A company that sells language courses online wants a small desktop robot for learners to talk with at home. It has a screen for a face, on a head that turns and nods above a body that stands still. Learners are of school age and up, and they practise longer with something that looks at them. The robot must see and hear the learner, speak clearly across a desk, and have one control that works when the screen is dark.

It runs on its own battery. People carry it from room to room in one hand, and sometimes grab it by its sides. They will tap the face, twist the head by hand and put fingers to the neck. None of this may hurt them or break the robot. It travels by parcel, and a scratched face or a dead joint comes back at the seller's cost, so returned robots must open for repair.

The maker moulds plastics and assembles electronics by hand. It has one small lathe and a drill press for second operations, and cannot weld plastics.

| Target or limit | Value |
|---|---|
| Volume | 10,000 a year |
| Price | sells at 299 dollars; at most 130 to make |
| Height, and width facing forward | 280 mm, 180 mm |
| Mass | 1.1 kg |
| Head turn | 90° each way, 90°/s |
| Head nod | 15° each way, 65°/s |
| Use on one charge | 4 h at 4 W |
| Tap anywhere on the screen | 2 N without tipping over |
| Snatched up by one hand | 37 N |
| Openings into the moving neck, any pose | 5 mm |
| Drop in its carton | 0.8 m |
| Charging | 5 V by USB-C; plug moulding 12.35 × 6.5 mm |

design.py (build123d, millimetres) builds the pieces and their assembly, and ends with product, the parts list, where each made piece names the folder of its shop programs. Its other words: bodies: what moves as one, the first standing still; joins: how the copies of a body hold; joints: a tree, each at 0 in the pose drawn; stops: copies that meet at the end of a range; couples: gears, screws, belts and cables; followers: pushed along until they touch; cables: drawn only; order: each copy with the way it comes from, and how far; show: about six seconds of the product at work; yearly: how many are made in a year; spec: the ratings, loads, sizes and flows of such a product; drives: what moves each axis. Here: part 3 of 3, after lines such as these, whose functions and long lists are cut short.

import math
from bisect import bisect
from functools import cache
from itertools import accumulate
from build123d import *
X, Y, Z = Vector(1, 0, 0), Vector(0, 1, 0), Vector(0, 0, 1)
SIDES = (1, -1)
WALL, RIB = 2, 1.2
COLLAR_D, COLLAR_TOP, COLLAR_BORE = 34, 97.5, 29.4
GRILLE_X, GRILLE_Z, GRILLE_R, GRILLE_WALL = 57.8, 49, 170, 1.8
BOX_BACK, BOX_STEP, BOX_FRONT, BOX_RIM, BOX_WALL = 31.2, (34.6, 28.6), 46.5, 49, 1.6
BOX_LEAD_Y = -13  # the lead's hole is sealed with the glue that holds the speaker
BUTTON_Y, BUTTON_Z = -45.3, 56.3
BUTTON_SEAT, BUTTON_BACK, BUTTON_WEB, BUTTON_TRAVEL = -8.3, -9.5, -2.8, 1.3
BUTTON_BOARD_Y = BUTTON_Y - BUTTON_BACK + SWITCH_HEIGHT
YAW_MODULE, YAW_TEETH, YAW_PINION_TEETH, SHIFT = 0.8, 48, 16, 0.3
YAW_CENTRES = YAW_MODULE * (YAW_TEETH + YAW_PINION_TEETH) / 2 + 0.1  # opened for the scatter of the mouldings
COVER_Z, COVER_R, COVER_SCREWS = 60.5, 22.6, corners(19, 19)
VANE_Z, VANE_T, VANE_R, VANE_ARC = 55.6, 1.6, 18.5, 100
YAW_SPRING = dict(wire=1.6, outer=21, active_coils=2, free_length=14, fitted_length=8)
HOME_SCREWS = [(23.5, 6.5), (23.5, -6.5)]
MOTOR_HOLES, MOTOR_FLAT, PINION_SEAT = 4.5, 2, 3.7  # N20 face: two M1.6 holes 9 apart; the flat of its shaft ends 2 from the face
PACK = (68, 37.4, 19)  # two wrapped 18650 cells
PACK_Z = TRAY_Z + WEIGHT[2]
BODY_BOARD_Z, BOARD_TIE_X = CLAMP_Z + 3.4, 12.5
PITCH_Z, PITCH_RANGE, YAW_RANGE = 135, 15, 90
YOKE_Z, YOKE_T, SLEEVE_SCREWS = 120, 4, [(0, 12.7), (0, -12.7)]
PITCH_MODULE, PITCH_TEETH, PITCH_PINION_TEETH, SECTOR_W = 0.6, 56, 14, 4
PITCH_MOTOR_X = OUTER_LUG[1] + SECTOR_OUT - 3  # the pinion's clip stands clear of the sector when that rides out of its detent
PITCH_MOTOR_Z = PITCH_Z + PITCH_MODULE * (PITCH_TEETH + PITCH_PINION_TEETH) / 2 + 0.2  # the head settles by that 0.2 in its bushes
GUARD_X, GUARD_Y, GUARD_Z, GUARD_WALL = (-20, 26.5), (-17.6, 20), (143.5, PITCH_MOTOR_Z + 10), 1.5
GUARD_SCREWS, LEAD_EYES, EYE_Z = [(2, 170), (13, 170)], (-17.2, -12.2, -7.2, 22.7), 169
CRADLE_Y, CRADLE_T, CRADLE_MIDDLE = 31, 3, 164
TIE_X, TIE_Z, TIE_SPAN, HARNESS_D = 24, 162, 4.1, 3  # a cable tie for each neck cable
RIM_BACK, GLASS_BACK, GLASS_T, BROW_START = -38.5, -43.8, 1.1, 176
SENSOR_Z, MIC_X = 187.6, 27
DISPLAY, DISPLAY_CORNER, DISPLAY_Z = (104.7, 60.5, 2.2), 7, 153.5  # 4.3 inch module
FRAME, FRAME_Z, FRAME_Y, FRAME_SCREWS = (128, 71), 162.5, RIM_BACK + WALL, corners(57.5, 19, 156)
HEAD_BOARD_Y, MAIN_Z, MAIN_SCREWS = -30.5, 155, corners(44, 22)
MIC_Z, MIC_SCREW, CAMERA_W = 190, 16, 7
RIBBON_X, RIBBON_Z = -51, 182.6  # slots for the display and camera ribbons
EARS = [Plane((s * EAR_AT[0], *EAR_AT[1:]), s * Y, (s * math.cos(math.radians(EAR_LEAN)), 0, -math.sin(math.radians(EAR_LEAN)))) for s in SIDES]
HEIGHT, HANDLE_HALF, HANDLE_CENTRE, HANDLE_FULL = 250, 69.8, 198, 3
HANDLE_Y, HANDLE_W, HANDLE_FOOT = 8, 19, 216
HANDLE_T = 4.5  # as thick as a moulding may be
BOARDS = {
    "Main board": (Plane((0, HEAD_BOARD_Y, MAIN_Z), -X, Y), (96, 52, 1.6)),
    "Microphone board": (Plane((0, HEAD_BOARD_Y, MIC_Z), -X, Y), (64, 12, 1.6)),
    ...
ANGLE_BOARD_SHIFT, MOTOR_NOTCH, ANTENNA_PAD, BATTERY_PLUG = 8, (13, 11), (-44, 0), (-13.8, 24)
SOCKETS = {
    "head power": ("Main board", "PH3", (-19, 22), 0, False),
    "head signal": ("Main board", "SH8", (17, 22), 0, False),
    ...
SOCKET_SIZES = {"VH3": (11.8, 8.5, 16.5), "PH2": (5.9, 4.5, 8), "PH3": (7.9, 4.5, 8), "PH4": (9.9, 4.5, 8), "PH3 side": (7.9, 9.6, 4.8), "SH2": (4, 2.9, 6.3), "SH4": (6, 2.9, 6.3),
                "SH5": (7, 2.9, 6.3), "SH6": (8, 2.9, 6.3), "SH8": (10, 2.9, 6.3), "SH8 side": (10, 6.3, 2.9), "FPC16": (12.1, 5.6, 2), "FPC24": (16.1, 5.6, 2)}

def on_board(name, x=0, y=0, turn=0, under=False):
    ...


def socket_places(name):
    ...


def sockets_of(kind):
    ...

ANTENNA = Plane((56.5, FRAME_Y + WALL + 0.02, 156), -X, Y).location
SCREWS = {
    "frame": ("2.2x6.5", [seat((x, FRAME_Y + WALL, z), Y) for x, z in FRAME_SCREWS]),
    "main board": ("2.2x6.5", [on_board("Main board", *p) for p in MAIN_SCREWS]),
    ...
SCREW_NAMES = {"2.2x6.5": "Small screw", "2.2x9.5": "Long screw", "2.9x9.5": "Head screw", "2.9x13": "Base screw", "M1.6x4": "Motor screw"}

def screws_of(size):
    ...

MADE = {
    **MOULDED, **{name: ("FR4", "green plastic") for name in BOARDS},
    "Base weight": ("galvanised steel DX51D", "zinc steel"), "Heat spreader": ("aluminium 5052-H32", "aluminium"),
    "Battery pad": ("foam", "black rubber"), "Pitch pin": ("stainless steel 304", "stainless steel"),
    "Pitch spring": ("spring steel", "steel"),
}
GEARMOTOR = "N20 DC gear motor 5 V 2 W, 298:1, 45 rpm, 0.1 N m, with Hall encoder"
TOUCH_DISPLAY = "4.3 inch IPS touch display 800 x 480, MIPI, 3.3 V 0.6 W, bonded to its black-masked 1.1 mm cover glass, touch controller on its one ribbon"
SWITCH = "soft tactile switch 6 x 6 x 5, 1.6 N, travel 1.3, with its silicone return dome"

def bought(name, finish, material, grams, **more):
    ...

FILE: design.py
PIECES = {
    **{name: {"folder": name.lower().replace(" ", "_"), "material": material, "finish": finish} for name, (material, finish) in MADE.items()},
    "Face glass": bought(TOUCH_DISPLAY, "#060708 plastic", "glass", 23),
    "Display": bought(TOUCH_DISPLAY, "black plastic", "glass", 30),
    "Camera": bought("2 megapixel ribbon camera module, 3.3 V, on foam tape", "#39434a plastic", "plastic", 1),
    "Processor module": bought("shielded quad-core processor module with Wi-Fi, 2 GB / 16 GB, 5 V 1.5 W", "nickel steel", "FR4", 7),
    "Thermal pad": bought("self-adhesive thermal pad 26 x 26 x 2, 3 W/mK", "#7d93b5 rubber", "silicone", 4),
    "Antenna": bought("self-adhesive flexible Wi-Fi antenna", "black plastic", "PET", 0.5),
    "Speaker": bought("36 mm loudspeaker 8 ohm 2 W", "black steel", "steel", 22),
    "Battery pack": bought("lithium-ion pack 1S2P 18650, 3.7 V 5000 mAh, 6 A, with protection circuit and thermistor", "#2d62b8 plastic", "lithium-ion", 96),
    "USB socket": bought("USB-C receptacle, 6 pins, 5 V 3 A", "stainless steel", "stainless steel", 0.5),
    "Gearmotor": bought(GEARMOTOR, "steel", "steel", 12, threads=[{"male": False, "d": 1.6, "pitch": 0.35, "from": [s * MOTOR_HOLES, 0, 0], "to": [s * MOTOR_HOLES, 0, -3]} for s in SIDES]),
    "Gearmotor shaft": bought(GEARMOTOR, "steel", "steel", 1),
    "Angle magnet": bought("diametric encoder magnet 6 x 2.5 in a push-on hub for a 4 mm shaft", "black plastic", "plastic", 0.8),
    "Switch case": bought(SWITCH, "steel", "plastic", 0.3),
    "Switch plunger": bought(SWITCH, "black plastic", "plastic", 0.05),
    "Home switch": bought("slotted optical switch 3.3 V with lead", "black plastic", "plastic", 1),
    "Bearing outer ring": {"bought": "BEARING 6803"},
    "Bearing inner ring": {"bought": "BEARING 6803"},
    # Ground ends, so that it bears evenly on the inner ring of the lower bearing
    "Yaw spring": bought("compression spring, wire {wire}, outside {outer}, free length {free_length}, ends closed and ground, 4.6 N/mm".format(**YAW_SPRING), "steel", "spring steel", 3.5),
    "Pin clip": bought("push-on retaining clip for a 4 mm shaft, 11.5 x 1.3", "blackened steel", "spring steel", 0.15, flexible=True),
    "Pinion clip": bought("push-on retaining clip for a 3 mm shaft, 9.7 x 1.3", "blackened steel", "spring steel", 0.1, flexible=True),
    "Cable tie": bought("cable tie 2.5 x 100", "white plastic", "PA6", 0.2, flexible=True),
    "Board tie": bought("cable tie 2.5 x 100", "white plastic", "PA6", 0.2, flexible=True),
    **{f"Socket {kind}": bought(f"{'ribbon' if 'FPC' in kind else 'JST'} socket {kind} with its plug", "#efe9d8 plastic", "PA6", 0.4) for kind in SOCKET_SIZES},
    **{name: {"bought": ("ISO7045 " if "M" in size else "TAPPING ") + size} for size, name in SCREW_NAMES.items()},
}


def copies(name, count):
    return [f"{name}-{k + 1}" for k in range(count)]


def screws(use):
    size = SCREWS[use][0]
    return [f"{SCREW_NAMES[size]}-{k + 1}" for k, (held, _) in enumerate(screws_of(size)) if held == use]


def sockets_on(board, which=0):
    return [f"Socket {kind}-{k + 1}" for kind in SOCKET_SIZES for k, (name, index, _) in enumerate(sockets_of(kind)) if SOCKETS[name][0] == board and index == which]


def put(what, way=None, travel=20, **more):
    step = {"put": [what] if isinstance(what, str) else what, **more}
    return {**step, "from": list(way), "travel": travel} if way else step


def board_group(board, *more, which=0, ties=()):
    """A board with the parts that are soldered to it."""
    plane = Plane(EARS[which].location * BOARDS[board][0].location) if board == "Ear board" else BOARDS[board][0]
    under = any(on == board and below for on, *_, below in SOCKETS.values())
    steps = [put(f"{board}-{which + 1}"), put(sockets_on(board, which), plane.z_dir * (-1 if under else 1), 12), *[put(parts, plane.z_dir, 12) for parts in more]]
    return {"group": f"{board.lower()} {which + 1}", "steps": steps + [put(tie, in_place="threaded") for tie in ties]}


def ear_steps(k):
    out = EARS[k].z_dir
    return [put(f"Ear housing-{k + 1}", out), board_group("Ear board", which=k), put(f"@ear board {k + 1}", out), put(f"Ear light ring-{k + 1}", out),
            put(screws("ears")[2 * k:2 * k + 2], out), put(f"Ear cap-{k + 1}", out)]


def speaker_steps(k):
    out = X * SIDES[k]
    steps = [put(f"Speaker box-{k + 1}"), put(f"Speaker baffle-{k + 1}", out), put(f"Speaker-{k + 1}", out), put(f"Grille-{k + 1}", out), put(screws("grilles")[2 * k:2 * k + 2], -out, 25)]
    return [{"group": f"speaker {k + 1}", "steps": steps}, put(f"@speaker {k + 1}", Z, 80)]


ORDER = [
    {"group": "drive", "steps": [put("Gear cover-1"), put(["Gearmotor-1", "Gearmotor shaft-1"], -Z), put(screws("yaw motor"), Z), put("Yaw pinion-1", Z), put("Pinion clip-1", Z)]},
    {"group": "deck", "steps": [put("Chassis-1"), put(["Bearing outer ring-1", "Bearing inner ring-1"], -Z), put(["Bearing outer ring-2", "Bearing inner ring-2"], Z)]},
    {"group": "button carrier", "steps": [put("Light shroud-1"), board_group("Button board", ["Switch case-1", "Switch plunger-1"]), put("@button board 1", Y), put(screws("button board"), Y)]},
    {"group": "button", "steps": [put("Button lens-1"), put(["Button cap-1", "Button dot-1"], -Y)]},
    {"group": "neck", "steps": [
        put("Spindle-1"), put("Neck sleeve-1", -Z, 80), put(screws("sleeve"), Z, 25),
        {"group": "pitch clutch", "steps": [put("Pitch pin-1"), put("Pitch spring-1", -X, 25), put("Pitch sector-1", -X)]}, put("@pitch clutch", X, 15), put("Pitch pin-2", -X, 15),
        put("Pitch cradle-1", Y, 45), put("Pitch bush-1", X, 12), put("Pitch bush-2", -X, 12), put("Pin clip-1", X, 8), put("Angle magnet-1", -X, 12),
        put(["Gearmotor-2", "Gearmotor shaft-2"], -X, 30), put(screws("pitch motor"), X), put("Pitch pinion-1", X), put("Pinion clip-2", X),
        put("Pitch guard-1", -Y, 45), put(screws("guard"), -Y, 45), board_group("Angle board"), put("@angle board 1", -X), put(screws("angle board"), -X),
        put(copies("Cable tie", 2), in_place="threaded")]},
    {"group": "base", "steps": [
        put("Base tray-1"), board_group("Charge board", "USB socket-1"), put("@charge board 1", path=[[0, -1.2, 0], [0, 0, 80]]), put(screws("charge board"), Z),
        put("Base weight-1", Z, 80), put("Battery pack-1", Z, 80), put("Battery pad-1", Z, 60), put("Battery clamp-1", Z, 60),
        board_group("Body board", ties=copies("Board tie", 2)), put("@body board 1", Z, 60),
        put(screws("body board"), Z), *speaker_steps(0), *speaker_steps(1), put(screws("boxes"), -Z)]},
    {"group": "back", "steps": [put("Back shell-1"), put("Handle-1", Z, 40), put(screws("handle"), -Y, 45), *ear_steps(0), *ear_steps(1)]},
    {"group": "face", "steps": [
        put("Face rim-1"), put(["Face glass-1", "Display-1"], -Y), put("Face shell-1", Y, 35),
        {"group": "frame", "steps": [put("Head frame-1"), put("Camera-1", -Y), put(copies("Microphone boot", 2) + ["Antenna-1"], Y)]},
        put("@frame", Y), put(screws("frame"), Y), board_group("Microphone board"), put("@microphone board 1", Y), put(screws("microphones"), Y),
        board_group("Main board", "Processor module-1"), put("@main board 1", Y), put(screws("main board"), Y),
        put("Thermal pad-1", Y), put("Heat spreader-1", Y), put(screws("spreader"), Y)]},
    put("Body shell-1"), put("@deck", -Z, 80), put(screws("chassis"), -Z, 60),
    # The shell lies on its chest, so that the button stays on its seat until the switch has come onto it from behind
    put("@button", path=[[0, 10, 0], [0, 0, -60]]), put("@button carrier", path=[[0, 2, 0], [0, 0, -60]]), put(screws("shroud"), -Z, 60),
    # Spring and gear slide onto the spindle; the cover's screws take up the first 4 of the spring, and the clutch ring's the last 2. Ridges and teeth are greased
    put("@neck", Z, 60), put("Yaw spring-1", -Z, 55), put("Yaw gear-1", -Z, 55), put("@drive", -Z, 60), put(screws("cover"), -Z, 45),
    put("Clutch ring-1", -Z, 45), put(screws("clutch"), -Z, 45), put("Home switch-1", path=[[4, 0, 0], [0, 0, -45]]), put(screws("home"), -Z, 45),
    put("@base", -Z, 80), put(screws("base"), -Z, 90), put(copies("Foot", 2) + copies("Rear foot", 2), -Z, 10),
    put("@back", Y, 80), put(screws("cradle"), -Y, 75), put("@face", -Y, 30), put(screws("head"), Y, 95),
]

HEAD_BOARDS = ("Main board", "Microphone board", "Angle board")
HEAD = [f"{name}-1" for name in ("Back shell", "Face shell", "Face rim", "Face glass", "Handle", "Display", "Camera", "Head frame", "Processor module",
                                 "Thermal pad", "Heat spreader", "Antenna", "Pitch cradle", "Pitch guard", *HEAD_BOARDS)]
HEAD += [copy for name in ("Ear housing", "Ear board", "Ear light ring", "Ear cap", "Microphone boot", "Pitch bush", "Cable tie") for copy in copies(name, 2)] + ["Gearmotor-2"]
HEAD += [copy for board in HEAD_BOARDS for copy in sockets_on(board)] + sockets_on("Ear board", 0) + sockets_on("Ear board", 1)
HEAD += [copy for use in ("frame", "main board", "spreader", "microphones", "angle board", "guard", "ears", "handle", "cradle", "head", "pitch motor") for copy in screws(use)]
NECK = [f"{name}-1" for name in ("Spindle", "Neck sleeve", "Yaw gear", "Clutch ring", "Yaw spring", "Pitch sector", "Pitch spring", "Pin clip", "Angle magnet")]
NECK += copies("Pitch pin", 2) + copies("Bearing inner ring", 2) + screws("sleeve") + screws("clutch")

JOINS = [[socket, f"{board}-{k + 1}", "solder"] for board in BOARDS for k in range(1 + (board == "Ear board")) for socket in sockets_on(board, k)]
# Glue is an adhesive film under the glass, the ear caps, the pads, the camera and the antenna; these peel off for service
JOINS += [["USB socket-1", "Charge board-1", "solder"], ["Switch case-1", "Button board-1", "solder"],
          ["Processor module-1", "Main board-1", "solder"], ["Thermal pad-1", "Processor module-1", "glue"], ["Face glass-1", "Face rim-1", "glue"],
          ["Antenna-1", "Head frame-1", "glue"], ["Camera-1", "Head frame-1", "glue"], ["Battery pad-1", "Battery pack-1", "glue"],
          ["Button cap-1", "Button lens-1", "glue"], ["Button dot-1", "Button lens-1", "glue"], ["Pin clip-1", "Pitch pin-1", "clamp"], ["Angle magnet-1", "Pitch pin-2", "press"],
          ["Yaw pinion-1", "Gearmotor shaft-1", "press"], ["Pitch pinion-1", "Gearmotor shaft-2", "press"]]  # a push fit; flat and clip do the holding
JOINS += [[foot, "Base tray-1", "press"] for foot in copies("Foot", 2) + copies("Rear foot", 2)]
for k in (1, 2):
    JOINS += [[f"Ear cap-{k}", f"Ear light ring-{k}", "glue"], [f"Speaker-{k}", f"Speaker baffle-{k}", "glue"], [f"Speaker baffle-{k}", f"Speaker box-{k}", "glue"],
              [f"Board tie-{k}", "Body board-1", "tie"], [f"Pitch pin-{k}", "Spindle-1", "press"],
              [f"Pinion clip-{k}", f"Gearmotor shaft-{k}", "clamp"], [f"Cable tie-{k}", "Pitch cradle-1", "tie"], [f"Bearing outer ring-{k}", "Chassis-1", "press"],
              [f"Bearing inner ring-{k}", "Spindle-1", "press"]]  # the inner rings are a push fit, between the shoulder and the yaw spring


def mouth(name, which=0):
    """Where a socket's lead leaves its plug, and the way out."""
    plane, (w, d, h) = Plane(socket_places(name)[which]), SOCKET_SIZES[SOCKETS[name][1]]
    return (plane.from_local_coords((0, 0, h)), plane.z_dir) if h > d else (plane.from_local_coords((0, -d / 2, h / 2)), -plane.y_dir)


def into(name, which=0):
    at, way = mouth(name, which)
    return at, -way


def cable(d, finish, body, *points):
    """Points are (place, way), or (place, way, body) where they ride on another body."""
    return {"d": d, "finish": finish, "through": [[(*p, body)[2], [round(v, 2) for v in Vector(p[0])], [round(v, 3) for v in Vector(p[1]).normalized()]] for p in points]}


def lead(d, colours, body, *points):
    """Wires that run side by side."""
    points = [(Vector(at), Vector(way).normalized()) for at, way in points]
    reflected = lambda v, normal: v - normal * (2 * v.dot(normal) / normal.dot(normal))
    sides = [points[0][1].cross(points[-1][0] - points[0][0]).normalized()]
    for (a, before), (b, way) in zip(points, points[1:]):  # two reflections carry the lead's width along without a twist
        sides.append(reflected(reflected(sides[-1], b - a), way - reflected(before, b - a)))
    shifts = [(k - (len(colours) - 1) / 2) * (d + 0.05) for k in range(len(colours))]
    return [cable(d, f"{colour} plastic", body, *[(at + side * shift, way) for (at, way), side in zip(points, sides)]) for colour, shift in zip(colours, shifts)]

def neck_cable(s, low, high, finish):
    """Tied beside its plug on the body board, and again on the cradle. The length in the spindle takes the yaw's twist, and the loops let base and face come away."""
    x, r, z, plate, plug = 2 * s, 10, BODY_BOARD_Z, CRADLE_Y - HARNESS_D / 2, into(high)[0]
    loop, lying = x + s * (r + 0.5), z + BOARDS["Body board"][1][2] + HARNESS_D / 2
    body = [mouth(low), ((s * (BOARD_TIE_X + 1.5), 0, lying), -s * X), ((s * (BOARD_TIE_X - 1), 0, lying), -s * X), ((x, -r, z + 7.5), (0, -1, 0.45)), ((loop, -2 * r - 1, z + 11.5), (s, 0, 0.1)),
            ((loop + s * r, -r - 0.5, z + 11.5), (0, 1, -0.15)), ((loop, 0, z + 8.5), -s * X), ((x, 0, z + 8.5 + r), Z)]
    neck = [((x, 0, 85), Z), ((x, 0, YOKE_Z + YOKE_T), Z)]
    head = [((5 * s, 15, PITCH_Z + 3), (0.5 * s, 1, 0.45)), ((s * TIE_X, plate, TIE_Z - 4), Z), ((s * TIE_X, plate, TIE_Z + 4), Z), ((s * TIE_X, plate, 198), Z), ((s * TIE_X, 12, 218), -Y),
            ((plug.X, -4, 200), -Z), ((plug.X, -6, plug.Z + 12), -Z), into(high)]
    return cable(HARNESS_D, finish, "body", *body, *[(*p, "neck") for p in neck], *[(*p, "head") for p in head])


def through_eye(k, name, way, top):
    """The last points of a lead in the head: through an eye of the guard, along way, and over a loop into its socket."""
    x, (at, down), y = LEAD_EYES[k], into(name), GUARD_Y[1] - WALL / 2
    eye = [((x, y + way * along, EYE_Z), Y * way) for along in (-2, 2)]
    return [*eye, ((x, y + way * 7, EYE_Z + 6), Z), ((x, y + way * 5, top - 14), Z), (((x + at.X) / 2, 2, top), (at.X - x, -35, 0)), ((at.X, -13, top - 16), -Z), ((at.X, -15, at.Z + 7), -Z), (at, down)]


def over_the_edge(name):
    """The last points of a lead that rises behind the body board and drops into its socket."""
    at, way = into(name)
    return [((at.X, 33.5, BODY_BOARD_Z), Z), ((at.X, 33.5, at.Z + 0.5), Z), ((at.X, (33.5 + at.Y) / 2, at.Z + 0.5 + (33.5 - at.Y) / 2), -Y), (at, way)]


# Rails
#   USB 5 V, 1.5 A: USB-C socket, 3 A fuse on the charge board, charger lead. Charger U1 on the body board takes 0.45 A, and nothing else hangs on the inlet,
#     until the controller reads a 1.5 or 3 A source on CC; then U1 takes 0.7 A, and Q5 lets the inlet feed the logic too, 0.75 A.
#   Battery 3.7 V, 5 A: protected 6 A pack, battery lead (plus, minus, thermistor) on a 10 A plug, 5 A fuse. With every load at its peak and the pack at 3.3 V it gives 4.2 A.
#     A press on the chest button closes power switch Q1, and the controller holds it; a long press, a slip that lasts or a flat pack lets it go. There is no other stop button.
#   Logic 5 V, 1 A: step-up U2, from inlet or pack through Q1. Load 0.6 A: processor 0.3, the head's 3.3 V 0.2, ears 0.1; by the neck power lead.
#   Drive 5 V, 2.3 A: step-up U7, straight from the pack; the controller starts it. Load 1.65 A: two motors, which their drivers limit to 0.5 each, and the amplifiers 0.65 (1.25 on crests).
#   3.3 V in the head, 1 A: step-down U2 on the main board. Load 0.26 A: display 0.18, camera 0.06, microphones and sensors. 3.3 V in the body, 0.1 A: regulator U3.
# Loads and sensors
#   Yaw motor (0.35 A as its clutch slips) and its encoder: driver U5 and controller U4, which also reads its current, yaw motor lead. Home switch: U4, home lead.
#     At power-on the switch tells on which side the head stands; the count is set anew each time the vane's edge passes, and after every slip.
#   Chest switch and green LEDs: U4 and Q3, button lead. Speakers: I2S amplifiers U6 and U8, one lead each; I2S and serial data come down the neck signal lead.
#   Pitch motor (the same) and its encoder: driver U1 and the processor module, which also reads its current, pitch motor lead. Magnetic angle sensor: module, angle lead; its zero is stored at the final test.
#   Touch display, camera, microphones and antenna: module, by two ribbons, a lead and a coaxial cable. Ear LEDs: Q1 on the main board, one lead each.
TWO, THREE = ("red", "black"), ("red", "white", "black")
CABLES = [
    # Their plugs, 7.8 x 4.5 and 9 x 2.8, go straight through the spindle, the power plug first
    neck_cable(1, "neck power", "head power", "red plastic"),
    neck_cable(-1, "neck signal", "head signal", "black rubber"),
    *lead(1.6, THREE, "body", ((into("battery")[0].X - 4, PACK[1] / 2 - 1.5, PACK_Z + 14.6), Y), ((into("battery")[0].X - 3, 27.5, PACK_Z + 15.6), (0.2, 1, 0.3)), *over_the_edge("battery")),
    *lead(1.2, THREE, "body", mouth("charge lead"), ((7, 29, 25), (1, 0.6, 0)), *over_the_edge("charger")),
    *[wire for s, name in zip(SIDES, ("right speaker", "left speaker"))
      for wire in lead(1, TWO, "body", ((s * BOX_FRONT, s * BOX_LEAD_Y, GRILLE_Z), -s * X), ((s * (BOX_BACK - 0.5), s * BOX_LEAD_Y, GRILLE_Z), -s * X), into(name))],
    # These leads are looped, so that the base comes 45 down, and the face 80 forward, before a plug is pulled
    *lead(0.8, THREE, "body", ((9.25, YAW_CENTRES, COVER_Z - 20), Z), ((10.5, 26, 50), (0.2, 0, 1)), ((18, 27, 56), X), ((27.5, 20, 54), -Y), ((20, 13.5, 48.5), (-1, 0, -0.3)), into("yaw motor")),
    *lead(0.7, THREE, "body", ((HOME_SCREWS[0][0], 3, VANE_Z - 2.4), Y), ((24, 13, 50), (0, 1, -0.3)), ((24.5, 26, 51), (0, 1, 0.2)), ((18, 34.5, 57), -X), ((4, 34.5, 57), -X), ((-1, 34.5, 52), -Z),
          ((6, 34.5, 48), X), ((20, 34.5, 47.5), X), ((26, 27, 46), -Y), ((24.5, 18.5, 45.5), -Y), into("home")),
    *lead(0.7, THREE, "body", mouth("button lead"), ((-6, -18, 52), (-1, 0, 0.3)), ((-22, -19, 54.5), -X), ((-27.5, -21, 50), -Z), ((-21, -22, 46.5), X), ((-6, -18.5, 46.5), X), into("button")),
    *lead(0.8, THREE, "head", ((PITCH_MOTOR_X - 20, 9.25, PITCH_MOTOR_Z), X), ((PITCH_MOTOR_X - 15, 15, PITCH_MOTOR_Z), Y), ((-8, 22, PITCH_MOTOR_Z), -X), ((-13, 26, 162.5), Z), *through_eye(2, "pitch motor", -1, 210)),
    *lead(0.7, THREE, "head", mouth("angle lead"), ((-59, 19.5, PITCH_Z + 7), Z), ((-52, 10, 160), (1, -1, 1.5)), ((-25, 4, EYE_Z + 1), X), *through_eye(1, "pitch angle", 1, 208)),
    *[wire for k, (s, name, eye) in enumerate(zip(SIDES, ("right ear", "left ear"), (3, 0)))
      for wire in lead(0.7, TWO, "head", mouth("ear lead", k), ((s * 55, 7.5, 148), (-0.3 * s, 0, 1)), ((s * 32, 9, EYE_Z + 1), -s * X), *through_eye(eye, name, 1, 203))],
    *lead(0.7, THREE, "head", mouth("microphone lead"), ((18, -14, MIC_Z - 6.5), (1, 0, -0.55)), into("microphones")),
    cable(0.3, "orange plastic", "head", ((RIBBON_X, GLASS_BACK + DISPLAY[2], MAIN_Z), Y), ((RIBBON_X, HEAD_BOARD_Y - 1, MAIN_Z), Y), into("display")),
    cable(0.3, "orange plastic", "head", ((0, FRAME_Y - 1.6, SENSOR_Z - CAMERA_W / 2), -Z), ((0, FRAME_Y, RIBBON_Z), Y), ((0, HEAD_BOARD_Y + 0.4, RIBBON_Z), Y), into("camera")),
    cable(0.8, "black rubber", "head", (ANTENNA.position + Y * 0.3, Y), ((ANTENNA.position.X - 6, HEAD_BOARD_Y + 6, MAIN_Z), -X), (on_board("Main board", *ANTENNA_PAD).position, -Y)),
]

product = {
    "name": "Desktop language-learning robot",
    "yearly": 10000,
    "pieces": PIECES,
    "bodies": {"body": ["Base tray-1"], "neck": NECK, "head": HEAD, "yaw pinion": ["Yaw pinion-1", "Gearmotor shaft-1", "Pinion clip-1"],
               "pitch pinion": ["Pitch pinion-1", "Gearmotor shaft-2", "Pinion clip-2"], "button": ["Button lens-1", "Button cap-1", "Button dot-1"], "switch": ["Switch plunger-1"]},
    "joins": JOINS,
    # The ranges of yaw and pitch are the controller's; the clutch ring's lug stops the yaw at 95 degrees, and the neck's slot the pitch at about 18
    "joints": [
        {"name": "yaw", "type": "hinge", "on": "body", "moves": "neck", "at": [0, 0, COLLAR_TOP], "axis": [0, 0, 1], "range": [-YAW_RANGE, YAW_RANGE]},
        {"name": "pitch", "type": "hinge", "on": "neck", "moves": "head", "at": [0, 0, PITCH_Z], "axis": [1, 0, 0], "range": [-PITCH_RANGE, PITCH_RANGE]},
        {"name": "yaw motor", "type": "hinge", "on": "body", "moves": "yaw pinion", "at": [0, YAW_CENTRES, COVER_Z], "axis": [0, 0, 1]},
        {"name": "pitch motor", "type": "hinge", "on": "head", "moves": "pitch pinion", "at": [PITCH_MOTOR_X, 0, PITCH_MOTOR_Z], "axis": [1, 0, 0]},
        {"name": "button", "type": "slide", "on": "body", "moves": "button", "at": [0, BUTTON_Y, BUTTON_Z], "axis": [0, 1, 0], "range": [0, BUTTON_TRAVEL]},
        {"name": "switch", "type": "slide", "on": "body", "moves": "switch", "at": [0, BUTTON_BOARD_Y, BUTTON_Z], "axis": [0, 1, 0], "range": [0, BUTTON_TRAVEL]},
    ],
    "stops": [{"joint": "button", "at": 0, "between": ["Button lens-1", "Body shell-1"]}, {"joint": "button", "at": BUTTON_TRAVEL, "between": ["Button lens-1", "Light shroud-1"]}],
    "couples": [{"follows": "yaw motor", "drive": "yaw", "ratio": -YAW_TEETH / YAW_PINION_TEETH, "between": ["Yaw pinion-1", "Yaw gear-1"]},
                {"follows": "pitch motor", "drive": "pitch", "ratio": PITCH_TEETH / PITCH_PINION_TEETH, "between": ["Pitch pinion-1", "Pitch sector-1"]}],
    "followers": [{"joint": "switch", "between": ["Switch plunger-1", "Button lens-1"], "toward": -1}],
    # Rated: 0.1 N m at the gearmotor through 3:1 and 4:1, less losses. Peak: where the clutches slip.
    "drives": [{"joint": "yaw", "by": ["Gearmotor-1", "Gearmotor shaft-1"], "rated": 0.2, "peak": 0.4, "speed": 90, "brake": False},
               {"joint": "pitch", "by": ["Gearmotor-2", "Gearmotor shaft-2"], "rated": 0.3, "peak": 0.4, "speed": 65, "brake": False}],
    "cables": CABLES,
    "order": ORDER,
    "show": [{"move": {"button": BUTTON_TRAVEL}, "seconds": 0.3}, {"move": {"button": 0}, "seconds": 0.2}, {"light": True, "seconds": 0.4},
             {"move": {"yaw": 60, "pitch": -12}, "seconds": 1}, {"move": {"yaw": -60, "pitch": -5}, "seconds": 1.6}, {"move": {"yaw": 0, "pitch": -14}, "seconds": 0.9},
             {"move": {"pitch": 14}, "seconds": 0.6}, {"move": {"pitch": -10}, "seconds": 0.5}, {"move": {"pitch": 0}, "seconds": 0.5}],
    "spec": {"grams": 950, "size": [163, None, HEIGHT], "volts": 3.7, "watts": 4, "run_hours": 4,
             "loads": [{"on": "Face glass-1", "newtons": 2, "way": [0, 1, 0], "at": [0, GLASS_BACK - GLASS_T, DISPLAY_Z + DISPLAY[1] / 2]},
                       {"on": "Handle-1", "newtons": 37, "way": [0, 0, 1], "at": [0, HANDLE_Y, HEIGHT - HANDLE_T]}]},
}
